**Background**

Public pools are vacuumed by hand before opening, which takes an attendant half the morning. We make pool equipment and sell it through dealers, who also service it. They ask for a robot that crawls over the floor of a public pool by itself, scrubs it and filters out the dirt. Walls stay a hand job.

**Goals**

- Clean a 50 x 25 m floor in one night run of 4 hours.
- Scrub to within 50 mm of the walls, and keep scrubbing where the floor breaks into a 1 in 10 slope.
- Pass at least 35 m3/h of water, hold back particles of 60 micrometres and carry 5 kg of wet debris.
- One attendant empties it at the poolside, without tools and without turning it over.
- Held at the pool's edge, it sheds its water within 20 seconds.

**Constraints**

- Volume: 1,500 a year.
- Works cost: 1,600 euros at most, without supply unit and cable.
- It runs from our poolside unit, 29.5 V DC and 20 A, through 50 m of floating cable, 13 mm thick, with two 4 mm2 power cores and one data core. Continuous draw: 355 W at most.
- Depth to 5 m; electrics to IP68. Chlorinated or salt water to 35 °C, and sun on the poolside.
- Under 30 kg without cable. It must fit the caddy's bay, 950 x 700 x 350 mm.
- Any handhold must bear 250 N. Attendants will also set the machine down on one end with its full weight, about 250 N.
- Duty: 300 runs a year, with one dealer service a year.

---

**What the floor asks for**

A 50 x 25 m floor in 4 hours sets width and speed together. At 15 m/min, lanes 0.48 m apart take 52 x 50 / 15 = 173 minutes, and 51 turns of 20 seconds add 17. So I need about half a metre of suction width. The brushes must be wider than everything else, or the body meets the wall first.

The loads come from handling, not from work. Under water the machine should weigh only about 40 N. On land it hangs from one handhold with 250 N, or stands on one brush with the same.

**Tracks and brushes**

Four wheels would need a further belt on each side to drive the second axle. A toothed track does both jobs: it is the drive belt and the tread. I take a bought T10 polyurethane belt, 38 mm wide, over a 20-tooth pulley and two 44-tooth wheels. It is bent both ways, which asks for at least 20 teeth and 60 mm guide rollers. The guides slide 3 mm up or down to tension it.

Rollers fixed to the hull would fail at the break of slope: 120 mm ahead of the wheel, a 1 in 10 fall is already 12 mm down. So each roller hangs on a pair of arms that swing 8 degrees down and 25 up. Downward that gives 124 x (sin 23° - sin 15°) = 16 mm. The arms pivot on the wheel axles, so a belt from wheel to roller keeps its length as they swing. That saves a brush motor and its shaft seals. The belt steps up 48 to 15, and the bristles sweep at 1.8 times ground speed. Each roller is driven from one end only, the front from the right wheel and the rear from the left. Driven from both ends, it would fight the tracks when they turn against each other.

At the wheel, a roller pressed down with 20 N, about its weight on land, at friction 0.5 costs 20 x 0.5 x 0.04 x 3.2 = 1.3 N m. Half the grip, 0.6 x 40 / 2 = 12 N at 70 mm, costs 0.8. The 42 mm gear motor gives 2.7 N m, or 5.9 at the wheels. Its 110 rpm would make 22 m/min; I run it at 75. The Oldham coupling is good for 5 N m against a motor peak of 3.4. Two 6001 bearings stand in a holder that reaches into the pulley, one on either side of the track's pull.

The arms need no motor. An 8 mm pin through each stub axle stops them. Set down on one roller, a pair takes 250 N x 0.12 m = 30 N m. Each pin end then carries about 270 N at 27.5 mm from the axis, which bends the pin to 270 x 20 / 50 = 108 MPa.

**Water through the machine**

For 40 m3/h against an estimated 5.5 kPa at 3,000 rpm, the specific speed is near 490, far too high for a radial wheel. I use one 84 mm axial impeller in the middle, blowing straight up. It needs about 0.34 N m; the motor is rated at 0.42.

One large bag under the hull would mean turning the machine over. Five baskets that lift out through the top avoid that. They stand in two staggered rows whose intakes cover each other's gaps, 490 mm in all. Their open area of about 0.016 m2 gives 0.7 m/s through the intakes. Each basket holds about 2 litres behind 50 micrometre cloth. Flaps keep the dirt in when the pump stops. The lid locks with a 30 degree turn of the outlet ring, which must be pressed down to open.

**Keeping three motors dry**

Three sealed motor pods would need three housings and the glands between them. One box, 428 x 96 mm, takes both gear motors in line with the upright pump motor between them, plus the board. Each of its three shafts runs in two pressure-rated lip seals. The gear motors' output shafts and the pump shaft are hard-chromed where the lips run, because a worn land would not last from one service to the next.

At 5 m the box bears 0.5 bar. Its 4 mm walls of glass-filled polypropylene have ribs every 27.5 mm, so a panel sees 0.05 x 27.5² / (2 x 4²) = 1.2 MPa. The floor and the end walls have no such ribs; 88 mm wide inside, they see about 12. The ribs themselves set the spacing, for they span 149 mm from floor to rim with nothing holding their ends. At 12 mm deep and 55 mm apart they would see 0.05 x 55 x 149² / 8 / 175 = 44 MPa, about twice what this plastic should carry for hours in warm water. At 15 mm deep and 27.5 mm apart they see 0.05 x 27.5 x 149² / 8 / 228 = 17 MPa, for about 0.1 kg more. Every second rib runs into a boss for the lid's screws. An anodised aluminium flange in the lid holds the pump motor and passes heat into the pump's inflow; two aluminium plates bring heat from the gear motors.

**Steel where it is lifted, plastic elsewhere**

A hull in 2 mm steel would weigh 0.6 m2 x 16 kg/m2 = 10 kg, against about 2.5 in plastic. So it is moulded ASA, for sun and chlorine. On each side a 4 mm plate of 316 carries axles, posts and the tabs for the front and rear bars, so these loads reach the hull spread over six screws. Each bar hides a 20 x 1.5 steel tube. With 250 N at its middle and 610 mm span it sees 250 x 610 / 4 / 375 = 102 MPa. A side grip hangs on two 12 mm posts; the hand pulls about 70 mm out from their collars, which makes 125 x 70 / 161 = 54 MPa.

The cost aim decides the symmetry. The left side is the right side turned half round, not mirrored, so one tool each makes both side covers, both grips, both bar tops and both bar bottoms. The front deck is the rear deck with a hole drilled for the cable. At 1,500 machines a year moulding pays for these pieces. Axles, posts and shafts are turned, and plates are laser-cut, so they need no tools of their own. Belts, brushes, motors, seals and bearings are catalogue or brush-maker's items.

**Cable, foam and draining**

The cable's 0.43 ohm leaves 29.5 - 12 x 0.43 = 24.3 V with all motors at their rating. It enters through a grommet in the front deck, is clipped clear of the impeller and plugs into the box. Hauling must not load that plug, so a grip clamped on the cable pulls on two ropes, which end at steel saddles on the hull's front wall.

Foam above the tracks and along the end walls trims the weight in water and keeps the lift high. Twelve slots in the floor, with flaps that suction closes, let the hull drain.

**Putting it together and servicing it**

The motor box is built and leak-tested on the bench. Side plates, axles and posts go on the hull; the box is lowered in and screwed from below. Drive shafts are pushed into their couplings from the sides, then come bearings, pulleys, wheels and tracks. Arms, rollers and brush belts follow, and the stop pins are driven in. Floats, decks, grips, covers and bars close it; filters and lid come last. A dealer changes a track by taking off the side cover and grip, that side's arms and its two guide rollers.

**Check against the brief**

- Floor in 4 hours: the time is met on paper, about 190 minutes; the lanes overlap by only 10 mm, so steering must be tested, and the spare time may have to go into closer lanes; strips along the side walls keep their dirt, and how much stays at the end walls is to be tested.
- Walls: met at the ends, missed in part at the sides. The roller touches the floor 40 mm from an end wall, the corner brushes about 25 mm from a side wall. But under the arms, between roller and corner brush, a strip some 50 mm wide stays unbrushed, up to 415 - 320 = 95 mm from the side wall. The lane there must be repeated in small steps inward, or the brushes must close the gap. At the front, the cable with its grip must rise clear of the wall; that is to be tested.
- Slope: met by one roller at a time. With the front wheel at the break, the front roller needs 12 mm of its 16. Just before the machine tips over, it would need 0.1 x 257 = 26 and lifts off; the rear roller still scrubs, and later passes over the same strip.
- Flow: 40 m3/h is an estimate, to be tested.
- Filter: the cloth holds back 50 micrometres. The decks' lips stand 0.2 mm off the hull's rim until suction closes them, so leakage past the filters is to be tested.
- Debris: met, about 10 litres of room for 5 kg.
- Emptying: met, by hand from above.
- Draining: about 30 litres through 47 cm2 of slots take some 12 seconds, without the flaps' resistance; to be tested.
- Power: about 9 A x 29.5 V = 266 W at work, an estimate. With all three motors at their rating, 12.1 A x 29.5 V = 357 W is just over the limit, so the controller must cap their sum, and it must be measured.
- Depth and IP68: to be tested; on paper the box's ribs see 17 MPa at 5 m. They concern the motor box only; the rest is flooded.
- Pool water and sun: not shown. ASA suits the sun, but the acetal wheels must be soaked in chlorinated water at 35 °C, and the aluminium flange with its steel screws in salt water; if it corrodes, it needs an anode.
- Size: met, 829 wide, 602 long with the arms level, 285 high, for a bay of 950 x 700 x 350.
- Mass: about 25 kg estimated, inside 30.
- Handholds: the steel in bars and grips sees 102 and 54 MPa, well below the 200 or so at which 316 yields. Their plastic is to be tested, above all the bars' corners, where the bar lies 58 mm outside the screws. So are the haul grip with its rope eyes and the outlet's crossbar, which hangs on two small screws in plastic posts and, below them, on the lock's two 2.9 mm ones. At 125 N each, about 10 mm deep, these shear the plastic at 125 / (3.14 x 2.9 x 10) = 1.4 MPa. The crossbar also turns the lid's lock, so with a plain bayonet a twist while carrying could drop the machine on someone's feet. Here the lock's washers lie in pockets 0.9 mm deep in the grille. The ring turns back only when it is pressed down 1 mm against its foam seal, and the load of carrying pulls it up. With the ring up, the 5 mm foam is still pressed in by 0.4 mm; whether that is enough to lift the ring and to seal the outlet is to be tested. A ring that stops short of its pockets is not caught: whether attendants feel it rise into them, and whether the pockets stand a hard twist, is to be tested.
- Set down on one end: the stop pins bear it, with 108 MPa against the same 200; the plastic walls that they meet in the arm covers are to be tested.
- Yearly service: seal life to be tested over 1,200 hours, like that of gear motors, flooded bearings and belts; what fails sooner needs a stronger type.
- Works cost: not costed. Parts, tools and assembly must be added up against 1,600 euros before any tool is ordered. The half-turn symmetry, the shared deck tool and the catalogue drives serve it.

Dirt along a side wall is brushed, save under the arms, but lies 170 mm outside the intakes. Reaching it would take a new hull, so I ask the buyer: may attendants vacuum that strip when they do the walls? At an end wall the front intakes stop 301 - 136 = 165 mm short. Driving in, the front roller sweeps the dirt back toward them; backing off, it sweeps toward the wall again, so a trial must show what stays there.

Some weak spots stay open. Grip is at most about 24 N, less what the rollers carry, so a dragging cable may steer the machine; its pull must be measured, and trim floats left out if the tracks need more weight. The tracks slip long before the motors stall, so a wall shows as a small step in current; the gyroscope backs it up by sensing a rising nose. The wheel flanges clear the floor by only 2.5 mm and must shrink if they scrape. The brush belts have no tensioner; if they jump teeth, the arms need an idler. The gear motors' heat has a long way out of the box and must be measured.

The model that follows has no remedy for these strips. Next, before the hull's tool is ordered, I get the buyer's answer on the side strips and try a prototype at an end wall.

design.py (build123d, millimetres) builds the pieces and their assembly, and ends with product, the parts list, where each made piece names the folder of its shop programs. Its other words: bodies: what moves as one, the first standing still; joins: how the copies of a body hold; joints: a tree, each at 0 in the pose drawn; after: joints that move first; holds_by: the pair that keeps a setting, or hand, or load; stops: copies that meet at the end of a range; couples: gears, screws, belts and cables; rolls: how it runs on the floor; cables: drawn only; order: each copy with the way it comes from, and how far; show: about six seconds of the product at work; comes_out: pulls right out; slack: loose by nature, but captive; along: threaded on before the wire is fixed; carries: the load of its use; yearly: how many are made in a year; spec: the ratings, loads, sizes and flows of such a product; drives: what moves each axis. Part 1 of 4:

FILE: design.py
"""Commercial pool-floor cleaner: two tracks, two roller brushes on swinging arms, one axial pump, five top-loading filters.
x runs across the machine, y along its travel; the cable end is at -y. The left side is the right side turned half round."""
import math
from functools import cache

from build123d import *


# ---- mouldings
WALL = 3.5
DRAFT, FINE_DRAFT = 1.0, 0.6
SEAM = 0.5
PILOT = {2.9: 2.3, 3.5: 2.8, 4.2: 3.3, 4.8: 3.8}  # holes for thread-forming screws
CLEAR = {2.9: 3.2, 3: 3.4, 3.5: 3.9, 4: 4.5, 4.2: 4.6, 4.8: 5.2, 5: 5.5, 6: 6.6}
PITCH = {3: 0.5, 4: 0.7, 5: 0.8, 6: 1.0}  # ISO metric coarse

# ---- tracks: T10 tooth form
T10 = dict(pitch=10, back=2.0, land=1.0, depth=2.5, tip=1.75, root=2.65, play=0.3)
TRACK_X, TRACK_W = 284, 38
TRACK_MIDDLE = TRACK_X + TRACK_W / 2
WHEEL_TEETH, DRIVE_TEETH = 44, 20  # a T10 belt that is bent both ways asks for 20 teeth and 60 mm rollers
WHEEL_Y = 137
WHEEL_Z = WHEEL_TEETH * T10["pitch"] / math.tau + T10["back"]
DRIVE_Z = 138
GUIDE_Y, GUIDE_Z, GUIDE_D, GUIDE_TRAVEL = 65, 148, 60, 3  # the guides slide up and down to tension the track
RIM_X, RIM_W, RIM_WALL = TRACK_X - 0.5, TRACK_W + 1, 2.2
WHEEL_X, WHEEL_HUB = 282.2, 59.3
FLANGE_R, FLANGE_T, FLANGE_LIP = 69.5, 1.8, 1.8  # 2.5 clear of the floor
AXLE_D, AXLE_L, AXLE_COLLAR, AXLE_SPIGOT, AXLE_FLATS = 15, 82, (25, 2), (16, 3.7), 11
STOP_PIN, STOP_PIN_X, STOP_RINGS = (8, 95), 347, (17.5, 28, 38.5)
POST_D, POST_L, POST_COLLAR, POST_SPIGOT, POST_FLATS = 12, 46, (22, 2), (14, 3.7), 10
GRIP_POSTS, COVER_POST = [(-80, 194), (80, 194)], (0, 99)
EAR_SCREWS, EAR_SEAT = [(-82, 165), (82, 165)], 343
CENTRE_HOLE = 3
RUN = 0.15  # play of a shaft in a bush whose seat is moulded

# ---- arms and brushes: T5 tooth form
T5 = dict(pitch=5, back=0.58, land=0.42, depth=1.2, tip=0.9, root=1.33, play=0.2)
BIG_TEETH, SMALL_TEETH = 48, 15  # the bristles sweep at 1.8 times the ground speed
BELT_X, BELT_W = 330.5, 10
ARM_L, ARM_DROP, ARM_SWING = 124, 15, (-8, 25)
ARM_X, ARM_ROOT_R, ARM_TIP_R = 329.5, 55, 28
ARM_THIN, ARM_HUMP, ARM_WALL = 18.5, 41.5, 3
ARM_SCREWS = [(42, 37), (42, -37), (97, 26), (97, -26)]
ARM_BOSS = 11.5
KEEPER_T, KEEPER_W, KEEPER_PLAY = 2.7, 48, 0.3  # the wall that keeps an arm on its axle
ROD_D, ROD_AT, ROD_SOCKET = 10, (100, 40), 6
ROLLER_Y = WHEEL_Y + ARM_L * math.cos(math.radians(ARM_DROP))
ROLLER_Z = WHEEL_Z - ARM_L * math.sin(math.radians(ARM_DROP))
BRUSH_R, SLEEVE_L, SLEEVES, SLEEVE_D, SLEEVE_DOG = 39.8, 80, 8, 36, (8, 3)
TUFT, TUFTS_ROUND, TUFT_ROWS = (3, 5.2), 14, 16  # a tuft of bristles is drawn as one cone
TUBE_D, TUBE_WALL, TUBE_L = 25, 1.5, 636
JOURNAL_D, JOURNAL_FLATS, JOURNAL_PLUG, JOURNAL_COLLAR = 12, 10, 22, 1.9
ROLLER_PIN, ROLLER_PIN_X = (4, 35), 307.5
SMALL_PULLEY_X, CORNER_X, CORNER_HUB, CORNER_SOCKET = 330, 349, 19, 16
CORNER_TUFTS = [(9, 3, 53, 36.5, 16), (11, 9, 39, 43, 18), (12, 14, 27, 49, 16), (12, 17, 14, 50, 14)]  # root radius and height, lean, length, count

# ---- hull
HULL_X, HULL_Y, HULL_Z, HULL_R, HULL_WALL, HULL_RIM = 275, 210, 12, 60, 3.6, 188
PLATE_T, PLATE_Y, PLATE_Z = 4, 196, (26, 191)  # side plates
PLATE_X = HULL_X + PLATE_T
TAB_Y, TAB_X = (148, 218), (300, 336)
PLATE_LOBE, PLATE_SCREWS = (44, 207), [(s * y, z) for s in (1, -1) for y, z in ((168, 170), (100, 45), (30, 180))]
SHAFT_HOLE, HOLDER_PCD, HOLDER_FLANGE, HOLDER_L = 22, 43, (54, 4), 30
INTAKE, INTAKE_R, INTAKE_RISE, INTAKE_LEAD = (140, 30), 6.7, 34, (2, 4)
KEEL_Y, KEEL_Z, NEST_Z, NEST_RIB, NEST_FLARE = 70, 75, 66, 55, 6  # ribs that stiffen the floor and guide the baskets
DRAIN, DRAINS, DRAIN_SLOT, DRAIN_SCREW = (36, 42), (195, KEEL_Y), 10, (16, 31)
SKIRT_L, SKIRT_T, SKIRT_FOOT, SKIRT_LIP, SKIRT_Y, SKIRT_SCREWS = 530, 2.5, 12, (8, 7.5), 147, [85 * k for k in range(-3, 4)]
RIM_SEAL_Z, RIM_SEAL_GAP, CABLE_GAP = 176, 0.2, 26  # the decks' inner lips
RUBBER_T, SOFT_R = 1.5, 5
SADDLE_X, SADDLE_Z, SADDLE_SPAN, STRIP_SCREW_X, STRIP = 105, 118, 13, 62, (256, 24, 4)
SADDLE_T, SADDLE_W, ROPE_D = 1.5, 14, 5

# ---- deck, lid and outlet
CROWN_Z, LID_X, LID_Y, LID_EDGE_Z, LID_R = 272, 288, 178, 236, 12
NOSE_R, NOSE_END_Z = 64, 182
LEDGE, OPENING = 9, (267, 168)
DECK_X, NOSE_X = 304, 291
DECK_SCREW, DECK_SEAT_Z = (278, 120), 242
PAD_PITCH, PAD_COLUMNS, PAD_FLANK = 86, 6, 35
PAD_ROWS = [(0, 37, 6), (58, 36, 6.5), (66, 35.5, 4), (92, 33.5, 5), (104, 33, 1.8), (114, 32, 6.5), (146, 28, 7), (160, 25, 0.4)]  # y, half width, rise
APRON_R, APRON_LINE, SEAT_R, SEAT_Z = 118, 112, 88, 269
RING_R, RING_BORE, RING_TOP, CROSSBAR_W, CROSSBAR_RISE, RING_SCREW_X = 85, 70, 283, 24, 3, 65
GRILLE_Z, GRILLE_T, GRILLE_R, GRILLE_RINGS, SPOKES = 249, 3.5, RING_BORE + 7, (12, 24, 35, 46, 57), 24
LOCK_R, LOCK_AT, LOCK_TURN, LOCK_POST, KEYHOLE, RAMP = 64.5, -18, 30, 5.5, 10.4, (24, 1.8)  # bayonet
LOCK_POCKET = (10.2, 0.9)  # the foam seal or a lift raises the ring until the washers lie in these; it is drawn pressed down, free to turn
LUG_X, LUG_W, LUG_END, LUG_SCREW_Y = 103, 24, 230.5, 241

# ---- side covers, grips and bars
POD_X, POD_Y, POD_TOP, POD_BULGE, POD_WIDE_Z = (377, 348), 196, (278, 245), 38, 200
SKIRT_X, SKIRT_Z, SKIRT_HALF, ARCH_R = 337, 54, 66, 68
GRIP_Y, GRIP_Z, GRIP_BOW, GRIP_BACK = 69, (166, 219), 9, 331
BAR_Z, BAR_Y, BAR_WALL = 198, (250, 283), 3
BAR_ROWS = [((292, 196.5), (348, 196.5), (46, 12, 32), (48, 8, 22)),  # inner and outer foot; height and two radii of top and bottom
            ((292, 244), (332, 266), (23, 8, 14), (22, 7, 12)),
            ((285, 250), (315, 283), (20, 9, 12), (18, 9, 10))]
CORNER_SCREW = (323, 208)
BAR_GROOVE, BAR_SEAM_X = (560, 6, 0.8), 283
BAR_TUBE, BAR_RIBS = (20, 1.5, 610), (60, 190, 290)  # steel core of each bar

# ---- motor box and pump
BOX_X, BOX_Y, BOX_Z, BOX_WALL, BOX_FLANGE = 214, 48, (30, 183), 4, 15
BOX_PITCH, BOX_RIB = 55, 15  # pitch of the screws; the ribs stand at half of it
BOX_SCREWS = [((k - 3.5) * BOX_PITCH, y) for k in range(8) for y in (-57.5, 57.5)] + [(x, y) for x in (-222, 222) for y in (-29, 29)]
BOX_FEET = [(x, y) for x in (-125, 125) for y in (-30, 30)]
GASKET, GASKET_W, GASKET_T, GROOVE = (2 * BOX_X + 1, 2 * BOX_Y + 1, 14.5), 4, 2.5, (6.2, 2)
BOX_LID_Z = BOX_Z[1] + BOX_WALL
SEAL_OD, SEAL_W = 22, 7
MOTOR_X = 182
BRACKET_T, BRACKET_W, BRACKET_Z, BRACKET_FOOT, BRACKET_SCREW = 3, 76, 46, 36, (156, 30)
OUTPUT_X, OUTPUT_HUB, SHAFT_D = 186, (18, 21), 12
COUPLING_X, COUPLING, COUPLING_HUB, COUPLING_BORE, TENON = 239, (25, 30), 11, 10, (6, 3)
SET_SCREW_X = (196, COUPLING_X + COUPLING_HUB / 2, COUPLING_X + COUPLING[1] - COUPLING_HUB / 2)
PULLEY_FLATS = 9
BOARD, BOARD_Z, BOARD_HOLES = (170, 76, 1.6), 44, [(x, y) for x in (-80, 80) for y in (-33, 33)]
PLUGS = {"supply": (60, -28), "right": (76, 0), "left": (-76, 0), "pump": (22, -28), "speed": (-4, -30), "water": (-57, -30)}
PUMP_Z, PUMP_FLANGE, PUMP_PCD, PUMP_PILOT, PUMP_BODY = 171, 60, 70, 50, (56, 95)
COOLER_D, COOLER_PILOT, COOLER_PCD, COOLER_RING, COOLER_PAD = 84, 52, 62, (72, 2.5), 1.2
SPREADER_T, SPREADER_X, SPREADER_W, GAP_PAD = 5, (12, 128), (72, 32), (56, 24, 3)
IMPELLER_Z, IMPELLER_D, IMPELLER_HUB, BLADES = 213, 84, (34, 17), 3  # about 40 m3/h against 5.5 kPa at 3000 rpm, for 0.34 N m
BLADE_SWEEP, BLADE_LEAD, BLADE_T, BLADE_EDGE = 50, 54, 2.8, 1
SHROUD_BORE, SHROUD_Z, THROAT_Z, LEG_Z = 87, (212, 245.4), 228, 201
LEGS = [(x, y) for x in (-82, 82) for y in (-20, 20)]
SOCKET_AT, SOCKET_TURN, CLIP_AT = (130, -28), 212, (97, -48.6)
ELECTRODES, ELECTRODE_RISE, ELECTRODE_RING = [(-120, -30), (-165, -30)], 12, (4, 1.5)
CABLE_D, CABLE_Z = 13, 223

# ---- gear motors
TRACTION_D = 42  # gearbox diameter
TRACTION_MOTOR = 41.8  # motor diameter
TRACTION_GEAR = 50  # gearbox length, longer with each stage
TRACTION_CAN = 67  # motor length behind it
TRACTION_ENC = 14  # encoder's length behind the motor, without its plug; 0 without one
TRACTION_SHAFT = 8  # shaft diameter
TRACTION_FLAT = 7  # shaft thickness at the flat
TRACTION_CUT = 16  # length of the flat
TRACTION_E = 22  # shaft length from the front face
TRACTION_BOSS = 25  # centring boss diameter
TRACTION_BH = 2.5  # centring boss height
TRACTION_PCD = 32  # bolt circle
TRACTION_N = 4  # tapped holes
TRACTION_MS = 4  # thread of the holes
TRACTION_DEEP = 8  # depth of the holes

# ---- ring terminals
TAG_HOLE, TAG_B, TAG_T = 4.3, 8, 0.75  # ring: hole, outer diameter, thickness
TAG_F, TAG_H, TAG_SLEEVE = 7, 10, 4.3  # sleeve: from the stud's axis, length, diameter
TAG_BARREL, TAG_BARRELL = 3.3, 4.8  # barrel: diameter, length

# ---- filters and floats
BASKET_Y, BASKET_Z, BASKET, BASKET_WALL, BASKET_DRAFT = 124, 23, (164, 70, 188), 2.5, 1.5
INTAKES = [(x, BASKET_Y) for x in (-178, 0, 178)] + [(x, -BASKET_Y) for x in (-101, 101)]  # the front row covers the gaps of the rear row
WINDOW, WINDOW_PITCH, WINDOW_Z = (41, 123), 47, 25
CHIMNEY_H, CHIMNEY_GAP, FLAP, FLAP_SCREWS = 20, 2, (154, 54), [(x, 26) for x in (-55, 0, 55)]
FLAP_RIB, FLAP_RIBS = (2.4, 40, 4), 13
MESH_T = 0.5
CATCH_W, CATCH_L, CATCH_T, BARB, CATCH_WINDOW = 19, 33.5, (2.3, 1.15), (14, 16, 0.9), 16  # barb: width, depth under the cover, grip
HANDLE, HANDLE_RISE, HANDLE_WALL = (100, 16), 25, 3.5
FLOAT_T, FLOAT_Y, FLOAT_Z, FLOAT_STEP = 25, 104, 196, (56, 209)
TRIM_T, TRIM_LAYERS, TRIM_X, TRIM_Z = 12, 3, (12, 268), (73, 175)  # they leave it about 40 N of weight in water

# ---- on the cable
CABLE_ANGLE, EGG, EGG_WALL, EGG_NOTCHES = 24, (124, 68), 2.5, (-36, 0, 36)
EGG_ENDS = [(20, -402, 192), (70, -450, 87)]
HAUL, HAUL_WINDOW, HAUL_T, HAUL_Y = (140, 78), (110, 42), 18, 12
HAUL_AT, HAUL_TURN = (170, -531, 51), (46, 12, 53)
CLAMP, CLAMP_DROP, CLAMP_SCREWS = (56, 40, 10), 20, [(x, y) for x in (-15, 15) for y in (-25, -3)]
HINGE_PIN = (6, 55)


# ---------------------------------------------------------------- shapes that recur
def tan(angle):
    return math.tan(math.radians(angle))


def polar(r, angle, about=(0, 0)):
    return about[0] + r * math.cos(math.radians(angle)), about[1] + r * math.sin(math.radians(angle))


def four(x, y):
    return [(x, y), (-x, y), (-x, -y), (x, -y)]


def outline(corners, plane=Plane.XY):
    """A closed wire through corners (u, v) or (u, v, radius)."""
    points, turns, edges = [Vector(c[0], c[1]) for c in corners], [], []
    for k, (corner, p) in enumerate(zip(corners, points)):
        if len(corner) < 3 or not corner[2]:
            turns.append([p])
            continue
        a, b = (points[k - 1] - p).normalized(), (points[(k + 1) % len(points)] - p).normalized()
        half, r = math.acos(a.dot(b)) / 2, corner[2]
        turns.append([p + a * (r / math.tan(half)), p + (a + b).normalized() * (r / math.sin(half) - r), p + b * (r / math.tan(half))])
    turns = [[plane.from_local_coords(p) for p in turn] for turn in turns]
    for turn, following in zip(turns, turns[1:] + turns[:1]):
        if len(turn) == 3:
            edges.append(Edge.make_three_point_arc(*turn))
        edges.append(Edge.make_line(turn[-1], following[0]))
    return Wire(edges)


def path(steps, plane=Plane.XY):
    """A closed wire: a point is reached by a line, a pair of points by an arc through the first to the second."""
    at, edges = steps[0], []
    for step in [*steps[1:], steps[0]]:
        curved = isinstance(step, list)
        points = [plane.from_local_coords(Vector(p)) for p in ([at, *step] if curved else [at, step])]
        if curved or (points[0] - points[1]).length > 1e-6:
            edges.append(Edge.make_three_point_arc(*points) if curved else Edge.make_line(*points))
        at = step[1] if curved else step
    return Wire(edges)


def oblong(w, h, r=0, z=0, at=(0, 0)):
    return outline([(at[0] + x, at[1] + y, r) for x, y in four(w / 2, h / 2)], Plane.XY.offset(z))


def ruled(*wires):
    """A solid through wires of like edges, straight from each to the next; flat sides stay planes."""
    faces = [Face(wires[0]), Face(wires[-1])]
    for first, second in zip(wires, wires[1:]):
        for a, b in zip(first.edges(), second.edges()):
            p, q, r, s = a @ 0, a @ 1, b @ 1, b @ 0
            flat = a.geom_type == b.geom_type == GeomType.LINE and abs((q - p).cross(s - p).normalized().dot(r - p)) < 1e-7
            faces.append(Face(Wire.make_polygon([p, q, r, s])) if flat else Face.make_surface_from_curves(a, b))
    return Solid(Shell(faces))


def prism(wire, way):
    return Solid.extrude(Face(wire), way)


def block(w, h, r, z0, z1, at=(0, 0), draft=DRAFT):
    """w x h at z0, narrowing toward z1."""
    less = abs(z1 - z0) * tan(draft)
    if not draft:
        return prism(oblong(w, h, r, z0, at), (0, 0, z1 - z0))
    return ruled(oblong(w, h, r, z0, at), oblong(w - 2 * less, h - 2 * less, r and r - less, z1, at))


def pillar(d, z0, z1, at=(0, 0), draft=FINE_DRAFT):
    """Diameter d at z0, narrowing toward z1."""
    base, h = Plane((*at, z0), x_dir=(1, 0, 0), z_dir=(0, 0, z1 - z0)), abs(z1 - z0)
    return Solid.make_cone(d / 2, d / 2 - h * tan(draft), h, base) if draft else Solid.make_cylinder(d / 2, h, base)


def bore(d, z0, z1, at=(0, 0)):
    return pillar(d, z0, z1, at, 0)


def pilot(screw, z0, z1, at=(0, 0)):
    """A cored hole for a thread-forming screw, from its mouth at z0."""
    return pillar(PILOT[screw] + 0.1, z0, z1, at, 0.52)


def turned(*corners):
    """A solid of revolution about z from corners (r, z) or (r, z, radius)."""
    return Solid.revolve(Face(outline(corners, Plane.XZ)), 360, Axis.Z)


def slab(x, y, z):
    return Solid.make_box(x[1] - x[0], y[1] - y[0], z[1] - z[0], Plane((x[0], y[0], z[0])))


def sideways(shape):
    """A shape drawn in (y, z) and along x, turned into place."""
    return Plane.YZ.location * shape


def double_d(d, flats, z0, z1, draft=0):
    """A round hole with two flats, which face along y."""
    def ring(z, less):
        r, f = d / 2 - less, flats / 2 - less
        x = math.sqrt(r * r - f * f)
        return path([(x, f), (-x, f), [(-r, 0), (-x, -f)], (x, -f), [(r, 0), (x, f)]], Plane.XY.offset(z))
    return ruled(ring(z0, 0), ring(z1, abs(z1 - z0) * tan(draft))) if draft else prism(ring(z0, 0), (0, 0, z1 - z0))


def tap_depths(d, depth):
    """Diameter and depth of the drilled hole under a thread."""
    return round(d - PITCH[d], 2), depth + 3 * PITCH[d]


def tapped(d, depth, z, way):
    """A blind tapped hole on the z axis, from z along way (1 or -1), down to the drill's point."""
    core, deep = tap_depths(d, depth)
    steps = [(0, 0), (d / 2, 0), (d / 2, depth), (core / 2, depth), (core / 2, deep), (0, deep + core / 2 / tan(59))]
    return turned(*[(r, z + way * s) for r, s in steps])


def pitch_radius(teeth, form):
    return teeth * form["pitch"] / math.tau


def toothed(teeth, form, *levels, crest=0):
    """A timing pulley's rim through levels; it has its full size at the level numbered crest and is drafted from there."""
    def ring(z):
        less = abs(z - levels[crest]) * tan(0.52)
        tip = pitch_radius(teeth, form) - form["land"] - less
        root, wide = tip - form["depth"] - 0.1, form["play"] + 0.75 * less
        groove = [(tip, -form["root"] - wide), (root, -form["tip"] - wide), (root, form["tip"] + wide), (tip, form["root"] + wide)]
        return outline([polar(r, 360 * k / teeth + math.degrees(u / r)) for k in range(teeth) for r, u in groove], Plane.XY.offset(z))
    return ruled(*[ring(z) for z in levels])


def root_radius(teeth, form):
    return pitch_radius(teeth, form) - form["land"] - form["depth"] - 0.1


class Loop:
    """A belt's pitch line, anticlockwise round wheels (u, v, radius); a negative radius presses on its back. A tooth lies at the angle start on the first wheel."""

    def __init__(self, wheels, form, start):
        self.wheels, self.form, self.arcs, self.length = wheels, form, [], 0
        pairs = list(zip(wheels, wheels[1:] + wheels[:1]))
        leave = [math.atan2(b[1] - a[1], b[0] - a[0]) - math.acos((a[2] - b[2]) / math.dist(a[:2], b[:2])) for a, b in pairs]
        for k, (a, b) in enumerate(pairs):
            way = math.copysign(1, a[2])
            sweep = way * (way * (leave[k] - leave[k - 1]) % math.tau)
            run = math.sqrt(math.dist(a[:2], b[:2]) ** 2 - (a[2] - b[2]) ** 2)
            self.arcs.append((self.length, leave[k - 1], sweep, run))
            self.length += a[2] * sweep + run
        self.teeth = round(self.length / form["pitch"])
        self.step = self.length / self.teeth
        self.first = (math.radians(start) - self.arcs[0][1]) % math.tau * wheels[0][2]

    def point(self, s, out):
        s %= self.length
        (u, v, r), (begin, enter, sweep, _) = [w for w in zip(self.wheels, self.arcs) if w[1][0] <= s][-1]
        on = min(s - begin, r * sweep)
        angle, past = enter + on / r, s - begin - on
        return u + (r + out) * math.cos(angle) - past * math.sin(angle), v + (r + out) * math.sin(angle) + past * math.cos(angle)

    def phase(self, k):
        """The angle at which a tooth lies on wheel k."""
        begin, enter, sweep, _ = self.arcs[k]
        return math.degrees(enter + sweep / 2 + (self.first - begin - self.wheels[k][2] * sweep / 2) % self.step / self.wheels[k][2])

    def face(self):
        form, back = self.form, []
        for (u, v, r), (_, enter, sweep, _) in zip(self.wheels, self.arcs):
            a, b, c = [polar(r + form["back"], math.degrees(enter + sweep * f), (u, v)) for f in (0, 0.5, 1)]
            back += [a, [b, c]]
        tooth = [(-form["root"], 0), (-form["tip"], form["depth"]), (form["tip"], form["depth"]), (form["root"], 0)]
        inside = [self.point(self.first + k * self.step + s, -form["land"] - depth) for k in range(self.teeth) for s, depth in tooth]
        return Face(path(back), [outline(inside)])


WHEEL_R, DRIVE_R, GUIDE_R = pitch_radius(WHEEL_TEETH, T10), pitch_radius(DRIVE_TEETH, T10), GUIDE_D / 2 + T10["back"]
TRACK = Loop([(0, DRIVE_Z, DRIVE_R), (-GUIDE_Y, GUIDE_Z, -GUIDE_R), (-WHEEL_Y, WHEEL_Z, WHEEL_R), (WHEEL_Y, WHEEL_Z, WHEEL_R), (GUIDE_Y, GUIDE_Z, -GUIDE_R)], T10, 90)
FRONT_ARM, REAR_ARM = 180 + ARM_DROP, -ARM_DROP
BELT = Loop([(0, 0, pitch_radius(BIG_TEETH, T5)), (ARM_L, 0, pitch_radius(SMALL_TEETH, T5))], T5, (TRACK.phase(2) - FRONT_ARM) % (360 / BIG_TEETH) + 180)
ROLLER_TURN = (FRONT_ARM + BELT.phase(1)) % (360 / SMALL_TEETH)
PIN_LEAN = ARM_DROP - sum(ARM_SWING) / 2  # the stop pin lies along the arm at half swing


# ---------------------------------------------------------------- deck, lid and outlet
def arch_radius(rise, half):
    return (half * half + rise * rise) / (2 * rise)


CROWN_R = arch_radius(CROWN_Z - LID_EDGE_Z, LID_Y)
EDGE_SLOPE = math.degrees(math.asin(LID_Y / CROWN_R))
NOSE_AT = polar(CROWN_R - NOSE_R, 90 - EDGE_SLOPE, (0, CROWN_Z - CROWN_R))


def crown(y, inset=0):
    """The height of the lid's arch at y."""
    return CROWN_Z - CROWN_R + math.sqrt((CROWN_R - inset) ** 2 - y * y)


def pod_top(y):
    r = arch_radius(POD_TOP[0] - POD_TOP[1], POD_Y)
    return POD_TOP[0] - r + math.sqrt(r * r - y * y)


def under_arch(inset, x=DECK_X + 10, y=POD_Y + 10, z=150):
    """All that lies under the lid's arch, lowered by inset."""
    return prism(path([(-y, z), (y, z), (y, crown(y, inset)), [(0, crown(0, inset)), (-y, crown(y, inset))]], Plane.YZ.offset(-x)), (2 * x, 0, 0))


def nose_point(angle, inset=0):
    return polar(NOSE_R - inset, angle, NOSE_AT)


@cache
def deck_body(inset):
    """The rear deck as a solid: arch, nose, side rails and lugs, less the lid's recess."""
    edge, foot = nose_point(90 - EDGE_SLOPE, inset), nose_point(1, inset)
    profile = path([(-10, 150), (foot[0] + 0.4, 150), foot, [nose_point(35, inset), edge], [(90, crown(90, inset)), (-10, crown(10, inset))]], Plane.YZ.offset(-DECK_X - 6))

    def rail(x, height):
        top = [(y, height(y) - 1.2 * inset) for y in (POD_Y + 4, 90, -8)]
        return path([(-8, BAR_Z), (POD_Y + 4, BAR_Z), top[0], top[1:]], Plane.YZ.offset(x))

    with BuildPart() as body:
        add(prism(profile, (2 * DECK_X + 12, 0, 0)))
        for s in (1, -1):
            add(ruled(rail(s * (LID_X + 1.5), lambda y: crown(y) - 1 - 5 * (y / POD_Y) ** 4), rail(s * (DECK_X + 0.5), pod_top)))
            ends = [(LID_Y + 12, BAR_Z + 27), (LUG_END - inset, BAR_Z + 21)]
            add(ruled(*[hump((s * LUG_X - LUG_W / 2 + inset, y), (s * LUG_X + LUG_W / 2 - inset, y), top - inset - 160, 9 - inset, 9 - inset, z=160, lean=lean) for (y, top), lean in zip(ends, (0, DRAFT))]))
        add(lid_recess(inset), mode=Mode.SUBTRACT)
    return body.part


def lid_recess(inset):
    return block(2 * (LID_X + SEAM + inset + 1), 2 * (LID_Y + SEAM + inset + 1), LID_R + SEAM + inset + 1, RING_TOP, LID_EDGE_Z - 23, draft=DRAFT) - under_arch(LEDGE + inset)


def hump(a, b, h, ra, rb, z=0, lean=0, below=0):
    """A drafted section with two round shoulders, standing on the line from a to b; it leans back by lean."""
    along = Vector(b[0] - a[0], b[1] - a[1]).normalized()
    up = Vector(0, 0, 1) - Vector(-along.Y, along.X) * tan(lean)
    w, s = math.dist(a, b), tan(1.2)
    return outline([(-below * s, -below), (w + below * s, -below), (w - h * s, h, rb), (h * s, h, ra)], Plane((*a, z), x_dir=along, z_dir=along.cross(up)))


def rim_lip():
    """Hangs inside the hull's end wall and walls off the lugs; suction draws the wall's rim tight against it."""
    def section(s, z, lead):
        rise = z - RIM_SEAL_Z
        x0, x1 = CABLE_GAP / 2 - rise * tan(FINE_DRAFT), hull_inside(z) - 0.6
        y0, y1 = end_inside(RIM_SEAL_Z) - 2 - rise * tan(FINE_DRAFT), end_inside(z) - RIM_SEAL_GAP - lead
        return oblong(x1 - x0, y1 - y0, 0, z, (s * (x0 + x1) / 2, (y0 + y1) / 2))
    lips = [ruled(section(s, RIM_SEAL_Z, 0.9), section(s, RIM_SEAL_Z + 3, 0), section(s, LID_EDGE_Z - 6, 0)) for s in (1, -1)]
    dams = [block(1.8, 8, 0, HULL_RIM + 0.3, BAR_Z + 10, (s * (CABLE_GAP / 2 + 1.2), HULL_Y + 1), -FINE_DRAFT) for s in (1, -1)]
    return [part & deck_body(WALL / 2) for part in lips + dams]


@cache
def make_rear_deck():
    x, y = DECK_SCREW
    with BuildPart() as deck:
        add(deck_body(0))
        add(deck_body(WALL), mode=Mode.SUBTRACT)
        plan = [(DECK_X, SEAM / 2), (DECK_X, POD_Y), (NOSE_X, POD_Y), (NOSE_X, 260)]
        add(prism(outline(plan + [(-u, v) for u, v in plan[::-1]], Plane.XY.offset(NOSE_END_Z)), (0, 0, 120)), mode=Mode.INTERSECT)
        add(block(2 * OPENING[0], 2 * OPENING[1], 10, BAR_Z, RING_TOP, draft=0), mode=Mode.SUBTRACT)  # the filters lift out through here
        add(rim_lip())
        for s in (1, -1):
            add(slab((s * LUG_X - 15, s * LUG_X + 15), (219.5, 240), (NOSE_END_Z - 1, BAR_Z - PLATE_T / 2)), mode=Mode.SUBTRACT)
            add(block(14, 19, 3, BAR_Z - PLATE_T / 2, BAR_Z + PLATE_T / 2, (s * LUG_X, LUG_END + 7), 0))  # tongue, clamped in the bar
            add(bore(CLEAR[4.8], BAR_Z - 5, BAR_Z + 5, (s * LUG_X, LUG_SCREW_Y)), mode=Mode.SUBTRACT)
            add(pillar(10, DECK_SEAT_Z + 4, DECK_SEAT_Z, (s * x, y)))
            add(pillar(8, DECK_SEAT_Z + 12, DECK_SEAT_Z + 4, (s * x, y)), mode=Mode.SUBTRACT)
            add(bore(CLEAR[2.9], DECK_SEAT_Z - 1, DECK_SEAT_Z + 5, (s * x, y)), mode=Mode.SUBTRACT)
    return deck.part


GROMMET_HOLE = 18
GROMMET = Plane((0, *nose_point(CABLE_ANGLE)), x_dir=(1, 0, 0), z_dir=(0, *polar(1, CABLE_ANGLE)))


def make_front_deck():
    with BuildPart() as deck:
        add(make_rear_deck())
        add(GROMMET.location * bore(GROMMET_HOLE, -8, 3), mode=Mode.SUBTRACT)
    return deck.part


@cache
def lid_body():
    """The lid's top as a solid: arch, faceted pads and the dished apron round the outlet."""
    rows = [(-y, w, h) for y, w, h in PAD_ROWS[:0:-1]] + PAD_ROWS

    def section(y, w, h):
        foot, top = crown(y) - 1.5, crown(y) + h
        flank = (top - foot) / tan(PAD_FLANK)
        return outline([(-w - 5, foot), (w + 5, foot), (w + 5 - flank, top), (flank - w - 5, top)], Plane.XZ.offset(-y))

    with BuildPart() as body:
        add(under_arch(0, x=LID_X + 70))
        pad = ruled(*[section(*row) for row in rows])
        with GridLocations(PAD_PITCH, 0, PAD_COLUMNS + 2, 1):
            add(pad)
        add(turned((0, SEAT_Z - 26), (APRON_R + 20, SEAT_Z - 26), (SEAT_R, SEAT_Z), (SEAT_R - 8, SEAT_Z + 4), (0, SEAT_Z + 4)))
        add(turned((0, SEAT_Z), (SEAT_R + 2, SEAT_Z), (APRON_R - 6, SEAT_Z + 4.5), (APRON_R + 14, SEAT_Z + 19), (0, SEAT_Z + 19)), mode=Mode.SUBTRACT)
    return body.part


def lid_plan(less, draft=FINE_DRAFT):
    return block(2 * (LID_X - less), 2 * (LID_Y - less), LID_R - less, LID_EDGE_Z - 23, RING_TOP + 5, draft=draft)


def make_lid():
    skin, collar = lid_body(), GRILLE_Z + GRILLE_T + LOCK_POCKET[1] + 0.4  # leaves the ring room to rise
    with BuildPart() as lid:
        add(skin)
        add(lid_plan(0) - under_arch(LEDGE), mode=Mode.INTERSECT)
        add((Pos(Z=-WALL) * skin) & lid_plan(2.8), mode=Mode.SUBTRACT)  # leaves a rim that stands on the ledge
        ribs = [block(2 * INTAKES[2][0] + HANDLE[0], 1.8, 0, BASKET_TOP + COVER_T + HANDLE_RISE + 0.5, RING_TOP, (0, s * BASKET_Y), -FINE_DRAFT) for s in (1, -1)]  # hold the filters down
        add([pillar(2 * RING_BORE + 13.6, SEAT_Z - 1, collar), *[rib & (Pos(Z=-WALL / 2) * skin) for rib in ribs]])
        add(pillar(2 * RING_BORE + 7.4, SEAT_Z + 1, collar - 1), mode=Mode.SUBTRACT)
        line = turned((APRON_LINE - 0.5, LID_EDGE_Z), (APRON_LINE + 0.5, LID_EDGE_Z), (APRON_LINE + 1.3, RING_TOP), (APRON_LINE - 1.3, RING_TOP))
        add(line - Pos(Z=-0.6) * skin, mode=Mode.SUBTRACT)  # fine groove round the apron
    return lid.part


def crossbar(inset):
    """The arched grip across the outlet, as a solid."""
    seat, half = SEAT_Z + 0.3, CROSSBAR_W / 2 - inset

    def section(f):
        x, height = f * (RING_BORE + 1.5 - inset), RING_TOP - 1 - inset - seat + CROSSBAR_RISE * (1 - f * f)
        return hump((x, -half), (x, half), height, 5 - inset, 5 - inset, z=seat, lean=-DRAFT * int(f) if inset else 0, below=inset / 3)
    return ruled(*[section(k / 3) for k in range(-3, 4)])


def make_outlet_ring():
    seat, foot, r = SEAT_Z + 0.3, GRILLE_Z + GRILLE_T, RING_BORE
    with BuildPart() as ring:
        add(turned((r, seat), (r + 0.3, foot), (r + 2.9, foot), (r + 3.2, seat), (r + 3.5, RING_TOP - 3), (RING_R - 3.8, RING_TOP - 3, 2), (RING_R - 3, seat),
                   (RING_R, seat), (RING_R - 0.8, RING_TOP, 5), (r + 0.4, RING_TOP, 2)))
        with PolarLocations(RING_R - 0.6, 36):  # finger ribs
            add(block(2.4, 2.4, 0, seat, RING_TOP - 4, draft=3))
        add(crossbar(0))
        add(crossbar(3), mode=Mode.SUBTRACT)
        for s in (1, -1):
            add([pillar(7.6, RING_TOP - 3, foot, (s * RING_SCREW_X, 0)), block(4, 2.6, 0, seat + 2, foot, (s * (r - 1), 0), FINE_DRAFT)])
            add(pilot(3.5, foot, RING_TOP - 5, (s * RING_SCREW_X, 0)), mode=Mode.SUBTRACT)
    return ring.part


def make_outlet_grille():
    with BuildPart() as grille:
        with BuildSketch(Plane.XY.offset(GRILLE_Z)):
            Circle(GRILLE_R)
            Circle(GRILLE_RINGS[-1], mode=Mode.SUBTRACT)
            for r in GRILLE_RINGS[-2::-1]:
                add(Face(Wire.make_circle(r + 1), [Wire.make_circle(r - 1)]))
            with PolarLocations((GRILLE_RINGS[1] + GRILLE_RINGS[-1]) / 2, SPOKES):
                Rectangle(GRILLE_RINGS[-1] - GRILLE_RINGS[1] + 1, 2)
            with PolarLocations((GRILLE_RINGS[0] + GRILLE_RINGS[1]) / 2, SPOKES // 2):
                Rectangle(GRILLE_RINGS[1] - GRILLE_RINGS[0], 2)
            Rectangle(2 * GRILLE_RINGS[0], 2)
            Rectangle(2, 2 * GRILLE_RINGS[0])
            with PolarLocations(RING_SCREW_X, 2):
                Circle(CLEAR[3.5] / 2, mode=Mode.SUBTRACT)
            for a in (LOCK_AT, LOCK_AT + 180):  # keyhole slots of the bayonet
                SlotArc(Edge.make_three_point_arc(*[polar(LOCK_R, a - f * LOCK_TURN - 0.1) for f in (0, 0.5, 1)]), LOCK_POST + 0.4, mode=Mode.SUBTRACT)
            with PolarLocations(LOCK_R, 2, LOCK_AT - LOCK_TURN):
                Circle(KEYHOLE / 2, mode=Mode.SUBTRACT)
        extrude(amount=GRILLE_T)
        top, rim, (run, dip) = GRILLE_Z + GRILLE_T, GRILLE_RINGS[-1], RAMP
        lane = bore(2 * LOCK_R + 10.8, GRILLE_Z, top) - bore(2 * LOCK_R - 9.8, GRILLE_Z, top)
        with PolarLocations(0, 2, LOCK_AT - LOCK_TURN):  # ramps draw the grille in under the washers
            add(prism(outline([(0, top - dip), (run, top), (0, top)], Plane.YZ.offset(rim - 6)), (22, 0, 0)) & lane, mode=Mode.SUBTRACT)
        add([pillar(LOCK_POCKET[0], top + 1, top - LOCK_POCKET[1], at) for at in LOCK_POSTS], mode=Mode.SUBTRACT)  # hold the lock shut under load
        add(turned((rim, top), (rim + 2.2, top), (rim + 2, top + 8), (rim + 0.2, top + 8)))  # carries a lift from the crossbar to the bayonet
    return grille.part


# ---------------------------------------------------------------- side covers, grips and bars
@cache
def pod_body(inset):
    """The right side cover as a solid: a bulging pod above a flat skirt."""
    def section(y):
        top, wide = pod_top(y), POD_X[0] - (POD_X[0] - POD_X[1]) * (y / POD_Y) ** 2
        a, b = wide - DECK_X, top - POD_WIDE_Z
        points = [(DECK_X - 8, top + 0.5), (DECK_X, top), (DECK_X + 0.3 * a, top - 0.045 * b), (DECK_X + 0.6 * a, top - 0.17 * b), (DECK_X + 0.83 * a, top - 0.39 * b), (DECK_X + 0.96 * a, top - 0.68 * b)]
        points += [(wide - POD_BULGE * (drop / 87) ** 2, POD_WIDE_Z - drop) for drop in (0, 25, 50, 75, 97)]
        ways = [(Vector(points[min(k + 1, len(points) - 1)]) - Vector(points[max(k - 1, 0)])).normalized() for k in range(len(points))]
        points = [Vector(x + inset * way.Y, y, z - inset * way.X) for (x, z), way in zip(points, ways)]
        run = [0, 8, 27, 50, 73, 99, 124, 150, 176, 204, 231]
        low, back = points[-1].Z, DECK_X - 14
        corners = [points[-1], Vector(back, y, low - 1), Vector(back, y, points[0].Z + 0.3), points[0]]
        return Wire([Edge.make_spline(points, parameters=run), *[Edge.make_line(p, q) for p, q in zip(corners, corners[1:])]])

    with BuildPart() as body:
        add(Solid.make_loft([section((POD_Y + 8) * k / 3) for k in range(-3, 4)]))
        step = [(DECK_X - 10, 20), (SKIRT_X - 2 - inset, 20), (SKIRT_X - 2 - inset, SKIRT_Z + 11 + inset / 2), (SKIRT_X - inset, SKIRT_Z + 15 + inset / 2), (SKIRT_X - inset, 138), (DECK_X - 10, 138)]
        add(prism(outline(step, Plane.XZ.offset(100)), (0, 200, 0)))
    return body.part


def grip_outline(less, x):
    y, (low, top) = GRIP_Y - less, GRIP_Z
    return outline([(y, top - less, 13 - less), (-y, top - less, 13 - less), (-y, low + less, 15 - less), (0, low - GRIP_BOW - 2 + less, 300), (y, low + less, 15 - less)], Plane.YZ.offset(x))


COVER_WELLS = [(EAR_SEAT, at, CLEAR[4.2]) for at in EAR_SCREWS] + [(PLATE_X + POST_L, COVER_POST, CLEAR[5])]  # the cover bears on the grip's ears and on a post


def make_side_cover():
    centre = (WHEEL_Y, WHEEL_Z - 2)
    a, b, c = [polar(ARCH_R, angle, centre) for angle in (180, 125, 68)]
    rear = [(SKIRT_HALF, SKIRT_Z), a, [b, c], (POD_Y, BAR_Z - 49), (POD_Y, RING_TOP)]
    front = [(-POD_Y, RING_TOP), (-POD_Y, BAR_Z - 49), (-c[0], c[1]), [(-b[0], b[1]), (-a[0], a[1])], (-SKIRT_HALF, SKIRT_Z)]
    with BuildPart() as cover:
        add(pod_body(0))
        add(pod_body(WALL), mode=Mode.SUBTRACT)
        for seat, at, hole in COVER_WELLS:
            add(sideways(pillar(15, seat, POD_X[0] + 3, at, -FINE_DRAFT)) & pod_body(WALL / 2))
            add([sideways(pillar(10.2, seat + 3, POD_X[0] + 3, at, -FINE_DRAFT)), sideways(bore(hole, seat - 1, seat + 4, at))], mode=Mode.SUBTRACT)
        add(prism(path(rear + front, Plane.YZ.offset(DECK_X + SEAM)), (80, 0, 0)), mode=Mode.INTERSECT)
        add(prism(grip_outline(-SEAM, POD_X[0] - 22), (30, 0, 0)), mode=Mode.SUBTRACT)
    return cover.part


GRIP_BAR = GRIP_Z[0] + 23


def grip_bulge(inset):
    """The ribbed finger bar in the top of the pocket."""
    low, top, out = GRIP_BAR + inset, GRIP_Z[1] - 8 - inset, POD_X[0] - 6 - inset - GRIP_BACK
    ends = [hump((y, low), (y, top), out, 9 - inset, 6 - inset, z=GRIP_BACK, lean=math.copysign(6, -y), below=inset / 3) for y in (-GRIP_Y + 9 + inset, GRIP_Y - 9 - inset)]
    return sideways(ruled(*ends))


def make_side_grip():
    with BuildPart() as grip:
        add(ruled(grip_outline(-0.4, GRIP_BACK), grip_outline(0.2, POD_X[0] + 3)))
        add(pod_body(-1.5), mode=Mode.INTERSECT)
        add(ruled(grip_outline(4, GRIP_BACK + 3), grip_outline(3.4, POD_X[0] + 4)), mode=Mode.SUBTRACT)
        add(grip_bulge(0))
        add(grip_bulge(3), mode=Mode.SUBTRACT)
        for k in range(-3, 4):
            add(prism(outline([(k * 14, POD_X[0] - 7), (k * 14 + 2, POD_X[0] - 5), (k * 14 - 2, POD_X[0] - 5)], Plane((0, 0, GRIP_BAR), x_dir=(0, 1, 0), z_dir=(0, 0, -1))), (0, 0, 23)), mode=Mode.SUBTRACT)
        end = PLATE_X + POST_L
        for (y, z), screw_at in zip(GRIP_POSTS, EAR_SCREWS):  # ears: a socket over each post carries the lift, a boss takes the cover's screw
            s = math.copysign(1, y)
            ear = [block(33, 47, 7, GRIP_BACK, GRIP_BACK - 3, (y - 4.5 * s, z - 11), 0), pillar(17.6, GRIP_BACK - 3, end - 14, (y, z)), pillar(8.6, GRIP_BACK, EAR_SEAT, screw_at)]
            webs = [ruled(oblong(24, 2.4, 0, GRIP_BACK, (s * (GRIP_Y + 10), v)), oblong(3, 2, 0, GRIP_BACK + 18, (s * (GRIP_Y - 0.5), v))) for v in (z - 9, z + 8)]
            holes = [pillar(POST_D + 0.2, end - 14, end, (y, z), 0.52), bore(CLEAR[5], end - 1, GRIP_BACK, (y, z)), pillar(10.4, GRIP_BACK + 0.1, end + 3, (y, z)), pilot(4.2, EAR_SEAT, GRIP_BACK - 1.6, screw_at)]
            add([sideways(part) for part in ear + webs])
            add([sideways(hole) for hole in holes], mode=Mode.SUBTRACT)
    return grip.part


@cache
def bar_body(half, inset):
    """The rear bar's top (half 0) or bottom (half 1) as a solid on z = 0: two corner blocks, the bar and two sockets."""
    shifts = [((1, 1), (-1.03, 1)), ((1, 0.45), (-0.9, -0.65)), ((0.45, 1), (-0.45, -1))]
    rows = [((a[0] + inset * da[0], a[1] + inset * da[1]), (b[0] + inset * db[0], b[1] + inset * db[1]), *[v - inset for v in sizes[half]]) for (a, b, *sizes), (da, db) in zip(BAR_ROWS, shifts)]
    rows += [((-a[0], a[1]), (-b[0], b[1]), *sizes) for a, b, *sizes in rows[::-1]]
    leans = [-1.5, 0, 0, 0, 0, 1.5]
    with BuildPart() as body:
        add(ruled(*[hump(*row, lean=lean, below=inset / 3) for row, lean in zip(rows, leans)]))
        for x in (-LUG_X, LUG_X):
            ends = [(LUG_END + SEAM + inset, -1.5, 21.5), (BAR_Y[0] + 14, 0, 18.5)]
            add(ruled(*[hump((x - LUG_W / 2 + inset, y), (x + LUG_W / 2 - inset, y), h - 3.5 * half - inset, 8 - inset, 8 - inset, lean=lean, below=inset / 4) for y, lean, h in ends]))
    return body.part


BAR_SCREWS = [(s * x, y, seat) for s in (1, -1) for x, y, seat in ((*CORNER_SCREW, 34), (LUG_X, LUG_SCREW_Y, 18))]
BAR_MIDDLE = sum(BAR_Y) / 2


def bar_half(half):
    gap, clip = PLATE_T / 2, bar_body(half, BAR_WALL / 2)
    with BuildPart() as bar:
        add(bar_body(half, 0))
        add(bar_body(half, BAR_WALL), mode=Mode.SUBTRACT)
        d, _, length = BAR_TUBE
        tube_room = sideways(bore(d + 0.1, -length / 2, length / 2, (BAR_MIDDLE, 0)))
        for x in (*BAR_RIBS, length / 2 + 1.8):  # saddles for the tube, and a wall at each of its ends
            add([(block(1.8, 40, 0, 0, 25, (s * x, BAR_MIDDLE), -FINE_DRAFT) & clip) - tube_room for s in (1, -1)])
        for x, y, seat in BAR_SCREWS:
            add(pillar(9.6, gap, 55, (x, y), -FINE_DRAFT) & clip)
            if half:
                add(pilot(4.8, gap, 15 if abs(x) == LUG_X else 38, (x, y)), mode=Mode.SUBTRACT)
            else:
                add(turned((0, seat - 5), (4.5, seat - 5), (7.2, seat - 2), (7.4, 55), (0, 55)).moved(Pos(x, y)) & clip)
                if y == CORNER_SCREW[1]:
                    add(block(9, 8, 0, seat - 2, 55, (x, y - 7), -FINE_DRAFT) & clip)
                add([pillar(9.8, seat, 56, (x, y), -DRAFT), pillar(CLEAR[4.8], seat + 1, 0, (x, y), -0.55)], mode=Mode.SUBTRACT)
        for s in (1, -1):  # notches for the side plate's tab and the deck's tongue
            add(slab(sorted((s * (TAB_X[0] - SEAM), s * (TAB_X[1] + SEAM))), (190, 202), (-1, gap)), mode=Mode.SUBTRACT)
            add(slab((s * LUG_X - 7.5, s * LUG_X + 7.5), (225, 235.5), (-1, gap)), mode=Mode.SUBTRACT)
    return bar.part


def make_bar_top():
    length, width, depth = BAR_GROOVE
    top = BAR_ROWS[-1][2][0]
    with BuildPart() as bar:
        add(bar_half(0))
        add(ruled(*[oblong(length + 2 * more, width + 2 * more, 1 + more, z, (0, BAR_MIDDLE - 1.5)) for more, z in ((0, top - depth), (1.5, top + 0.5))]), mode=Mode.SUBTRACT)  # shallow flute along the top
        for s in (1, -1):  # a fine line sets off each corner block
            add(block(1, 40, 0, 0.5, top + 1, (s * BAR_SEAM_X, BAR_MIDDLE), -FINE_DRAFT) - bar_body(0, 0.5), mode=Mode.SUBTRACT)
    return bar.part


def make_bar_bottom():
    with BuildPart() as bar:
        add(bar_half(1))
        mirror(about=Plane.XY, mode=Mode.REPLACE)
    return bar.part


def make_bar_tube():
    d, wall, length = BAR_TUBE
    with BuildPart() as tube:
        Cylinder(d / 2, length)
        Cylinder(d / 2 - wall, length, mode=Mode.SUBTRACT)
    return tube.part


# ---------------------------------------------------------------- arms and brushes
def teardrop(less, z):
    a, b = ARM_ROOT_R - less, ARM_TIP_R - less
    angle = math.degrees(math.acos((a - b) / ARM_L))
    tip = (ARM_L, 0)
    return path([polar(a, angle), [(-a, 0), polar(a, -angle)], polar(b, -angle, tip), [(ARM_L + b, 0), polar(b, angle, tip)]], Plane.XY.offset(z))


@cache
def arm_body(inset):
    """The arm cover as a solid on z = 0: a teardrop with a bevelled hump that steps down to the tip."""
    side = [(-62, -2), (170, -2), (170, ARM_THIN - inset), (88 - 0.7 * inset, ARM_THIN - inset), (80 - 0.7 * inset, ARM_HUMP - inset), (8, ARM_HUMP - inset), (-2, 37.5 - 1.05 * inset), (-62, 22 - 1.05 * inset)]
    with BuildPart() as body:
        add(ruled(teardrop(inset, -inset / 3), teardrop(inset + 0.6, 27 - 0.3 * inset), teardrop(1.2 * inset + 10, ARM_HUMP + 1)))
        add(prism(outline(side, Plane.XZ.offset(70)), (0, 140, 0)), mode=Mode.INTERSECT)
        if not inset:
            fillet([e for e in body.edges() if abs(e.bounding_box().min.Z - ARM_THIN) < 0.01 and e.bounding_box().max.X > 100 and e.bounding_box().size.Z < 0.01], 3)
    return body.part


PIVOT_SEAT, STOP_FOOT = STOP_PIN_X + STOP_PIN[0] / 2 + 1.8 - ARM_X, STOP_PIN_X - 3.5 - ARM_X
HALF_SWING, ARM_HOLE = (ARM_SWING[1] - ARM_SWING[0]) / 2, 85


def stop_window(z, more):
    """What the stop pin sweeps among the rings on one side of the axle."""
    edge = [Vector(r, STOP_PIN[0] / 2 + more).rotate(Axis.Z, HALF_SWING) for r in (14, STOP_RINGS[-1] + 6.5)]
    return outline([(p.X, p.Y) for p in edge] + [(p.X, -p.Y) for p in edge[::-1]], Plane.XY.offset(z))


def make_arm_cover():
    clip, (inner, _, outer) = arm_body(ARM_WALL / 2), STOP_RINGS
    with BuildPart() as cover:
        add(arm_body(0))
        add(arm_body(ARM_WALL), mode=Mode.SUBTRACT)
        add(pillar(AXLE_D + 9.4, PIVOT_SEAT, ARM_HUMP, draft=-FINE_DRAFT) & clip)  # seat of the pivot bush
        rings = [turned((r - 1, STOP_FOOT), (r + 1, STOP_FOOT), (r + 1.3, ARM_HUMP), (r - 1.3, ARM_HUMP)) for r in STOP_RINGS]
        walls = [Rot(Z=end + s * HALF_SWING) * block(outer - inner, 2.3, 0, STOP_FOOT, ARM_HUMP, ((inner + outer) / 2 - 0.5, s * (STOP_PIN[0] / 2 + 0.95)), -FINE_DRAFT) for end in (0, 180) for s in (1, -1)]
        add([part & clip for part in rings + walls])  # at each stop the pin lies along two walls, which the rings back
        with PolarLocations(0, 2):
            add(ruled(stop_window(STOP_FOOT - 1, 0.09), stop_window(PIVOT_SEAT - 0.5, 0)), mode=Mode.SUBTRACT)
        add(turned((0, PIVOT_SEAT), (AXLE_D / 2 + 1.3, PIVOT_SEAT), (AXLE_D / 2 + 1, PIVOT_SEAT + 2), (AXLE_D / 2 + 1, PIVOT_SEAT + 8.2), (0, PIVOT_SEAT + 8.2)), mode=Mode.SUBTRACT)
        add(pillar(AXLE_D + 0.6, PIVOT_SEAT + 8, ARM_HUMP) & arm_body(ARM_WALL), mode=Mode.SUBTRACT)
        for at in ARM_SCREWS:
            add(pillar(10.4, ARM_BOSS, ARM_HUMP, at, -FINE_DRAFT) & clip)
            add([pillar(6.2, ARM_BOSS + 2.5, ARM_HUMP + 1, at, -FINE_DRAFT), bore(CLEAR[2.9], ARM_BOSS - 1, ARM_BOSS + 3, at)], mode=Mode.SUBTRACT)
        add(bore(JOURNAL_D + 1, 10, 25, (ARM_L, 0)), mode=Mode.SUBTRACT)
    return cover.part


def arm_plate(hand):
    """The keeper stands on the rim of the wheel's hole, between the belt's strands, and swings behind the stop pin's end."""
    ear, tip = (ROD_AT[0], hand * ROD_AT[1]), (ARM_L, 0)
    keeper_top = STOP_PIN_X - STOP_PIN[0] / 2 - KEEPER_PLAY - ARM_X
    with BuildPart() as plate:
        add(ruled(teardrop(0, 0), teardrop(0.1, -WALL)))
        add(ruled(teardrop(ARM_WALL + 0.4, 0), teardrop(ARM_WALL + 0.5, 2)))  # lip that locates the cover
        add(ruled(teardrop(ARM_WALL + 2.4, 0), teardrop(ARM_WALL + 2.3, 3)), mode=Mode.SUBTRACT)
        add([pillar(15.4, 0, -WALL - ROD_SOCKET, ear), pillar(20, -1, -8, tip)])
        add([pillar(6.4, 0, ARM_BOSS, at) for at in ARM_SCREWS])
        add([pilot(2.9, ARM_BOSS, 0, at) for at in ARM_SCREWS], mode=Mode.SUBTRACT)
        add([pillar(ROD_D + 0.3, -WALL - ROD_SOCKET, -WALL, ear), bore(CLEAR[5], 1, -5, ear)], mode=Mode.SUBTRACT)
        add(Pos(*tip) * turned((0, -8), (JOURNAL_D / 2 + 1.4, -8), (JOURNAL_D / 2 + 1, -7.4), (JOURNAL_D / 2 + 1, -3), (JOURNAL_D / 2 + 1.2, -3), (JOURNAL_D / 2 + 1.3, 1), (0, 1)), mode=Mode.SUBTRACT)
        add(pillar(ARM_HOLE + 2 * KEEPER_T, 0, keeper_top) & block(ARM_HOLE, KEEPER_W, 0, 0, keeper_top, (ARM_HOLE / 2, 0)))
        add(pillar(ARM_HOLE, -WALL, keeper_top, draft=-DRAFT), mode=Mode.SUBTRACT)
    return plate.part


def make_idle_arm_plate():
    return arm_plate(1)


def make_driving_arm_plate():
    return arm_plate(-1)


def tuft(length):
    return Solid.make_cone(TUFT[0] / 2, TUFT[1] / 2, length)

def make_brush_sleeve():
    """Bought: a segment of roller brush. Its dogs drive the next one; the roller's pins pass through the two outer ones."""
    core, pitch, (width, height), pin = SLEEVE_D / 2, SLEEVE_L / TUFT_ROWS, SLEEVE_DOG, SLEEVES * SLEEVE_L / 2 - ROLLER_PIN_X
    spots = [((row + 0.5) * pitch, 360 * (k + row % 2 / 2) / TUFTS_ROUND) for row in range(TUFT_ROWS) for k in range(TUFTS_ROUND)]
    spots = [(z, a) for z, a in spots if min(abs(z - pin), abs(z + pin - SLEEVE_L)) > 1 or abs(math.sin(math.radians(a))) > 0.3]
    with BuildPart() as sleeve:
        add([bore(SLEEVE_D, 0, SLEEVE_L), bore(SLEEVE_D, SLEEVE_L, SLEEVE_L + height) & slab((-width / 2, width / 2), (-core, core), (0, 2 * SLEEVE_L))])
        add(slab((-width / 2 - 0.05, width / 2 + 0.05), (-core, core), (0, height + 0.2)), mode=Mode.SUBTRACT)
        add([Rot(Z=a) * Pos(core - 1, 0, z) * Rot(Y=90) * tuft(BRUSH_R - core + 0.9) for z, a in spots if z > pitch or abs(math.cos(math.radians(a))) > 0.4])
        add([bore(TUBE_D + 0.1, 0, 2 * SLEEVE_L), *[cross_hole(ROLLER_PIN[0] + 0.1, z) for z in (pin, SLEEVE_L - pin)]], mode=Mode.SUBTRACT)
    return sleeve.part


def make_corner_brush():
    """Bought: a cone brush whose closed hub is screwed onto the journal's flats."""
    with BuildPart() as brush:
        add(turned((0, 0), (11, 0), (15.5, 12), (14.5, CORNER_HUB), (0, CORNER_HUB)))
        for r, z, lean, length, count in CORNER_TUFTS:
            add([Rot(Z=360 * (k + z % 2 / 2) / count) * Pos(r, 0, z) * Rot(Y=lean) * tuft(length - 0.5) for k in range(count)])
        add([double_d(JOURNAL_D, JOURNAL_FLATS, 0, CORNER_SOCKET), bore(CLEAR[5], 0, CORNER_HUB)], mode=Mode.SUBTRACT)
    return brush.part


# ---------------------------------------------------------------- hull
def hull_profile(inset, x):
    flat, z, r = HULL_Y - HULL_R, HULL_Z + HULL_R, HULL_R - inset
    top = (HULL_Y - inset + (280 - z) * tan(DRAFT), 280)
    bend = [polar(r, a, (flat, z)) for a in (-90, -45, -DRAFT)]
    left = [(-u, v) for u, v in bend]
    return path([bend[0], bend[1:], top, (-top[0], top[1]), left[2], [left[1], left[0]]], Plane.YZ.offset(x))


def hull_body(inset):
    """The tub as a solid; its sides are upright outside and drafted inside."""
    x = HULL_X - 1.15 * inset
    lean = 270 * tan(0.52) if inset else 0
    with BuildPart() as body:
        add(prism(hull_profile(inset, -HULL_X - 5), (2 * HULL_X + 10, 0, 0)))
        add(prism(outline([(x, HULL_Z), (x + lean, 282), (-x - lean, 282), (-x, HULL_Z)], Plane.XZ.offset(250)), (0, 500, 0)), mode=Mode.INTERSECT)
    return body.part


def hull_inside(z):
    """x of the side wall's inner face."""
    return HULL_X - 1.15 * HULL_WALL + (z - HULL_Z) * tan(0.52)


def end_inside(z):
    """y of the end wall's inner face."""
    return HULL_Y - HULL_WALL + (z - HULL_Z - HULL_R) * tan(DRAFT)


FRONT_WALL = Plane((0, -HULL_Y - (SADDLE_Z - HULL_Z - HULL_R) * tan(DRAFT) - 0.01, SADDLE_Z), x_dir=(1, 0, 0), z_dir=(0, -1, -tan(DRAFT)))
FRONT_HOLES = [s * x for s in (1, -1) for x in (STRIP_SCREW_X, SADDLE_X - SADDLE_SPAN, SADDLE_X + SADDLE_SPAN)]
AXLES = [(-WHEEL_Y, WHEEL_Z), (WHEEL_Y, WHEEL_Z)]
GUIDES = [(-GUIDE_Y, GUIDE_Z), (GUIDE_Y, GUIDE_Z)]
POSTS = GUIDES + GRIP_POSTS + [COVER_POST]
# Axles and posts are clamped to the side plate alone: their washers pass through the hull's wall.
SIDE_HOLES = [(20, at) for at in AXLES + POSTS[2:]] + [(20 + 2 * GUIDE_TRAVEL, at) for at in GUIDES] + [(HOLDER_PCD + 7, (0, DRIVE_Z))] + [(CLEAR[5], at) for at in PLATE_SCREWS]
HOLDER_SCREWS = [polar(HOLDER_PCD / 2, 45 + 90 * k, (0, DRIVE_Z)) for k in range(4)]
DRAIN_SCREWS = [(x + u, y - math.copysign(DRAIN_SCREW[1], y)) for x, y in four(*DRAINS) for u in (-DRAIN_SCREW[0], DRAIN_SCREW[0])]
FLOOR_SCREWS = [(at, RUBBER_T) for at in DRAIN_SCREWS] + [((x, s * SKIRT_Y), SKIRT_T) for s in (1, -1) for x in SKIRT_SCREWS]  # with the rubber under each head


def both_sides(shapes):
    return shapes + [Rot(Z=180) * shape for shape in shapes]


def side_pins():
    return both_sides([sideways(pillar(d, HULL_X - 6, HULL_X + 1, at, -FINE_DRAFT)) for d, at in SIDE_HOLES])


def round_intake(*steps, at=(0, 0)):
    """A solid through outlines (more, z) that stand more outside an intake's collar."""
    return ruled(*[oblong(INTAKE[0] + 2 * more, INTAKE[1] + 2 * more, INTAKE_R + more, z, at) for more, z in steps])
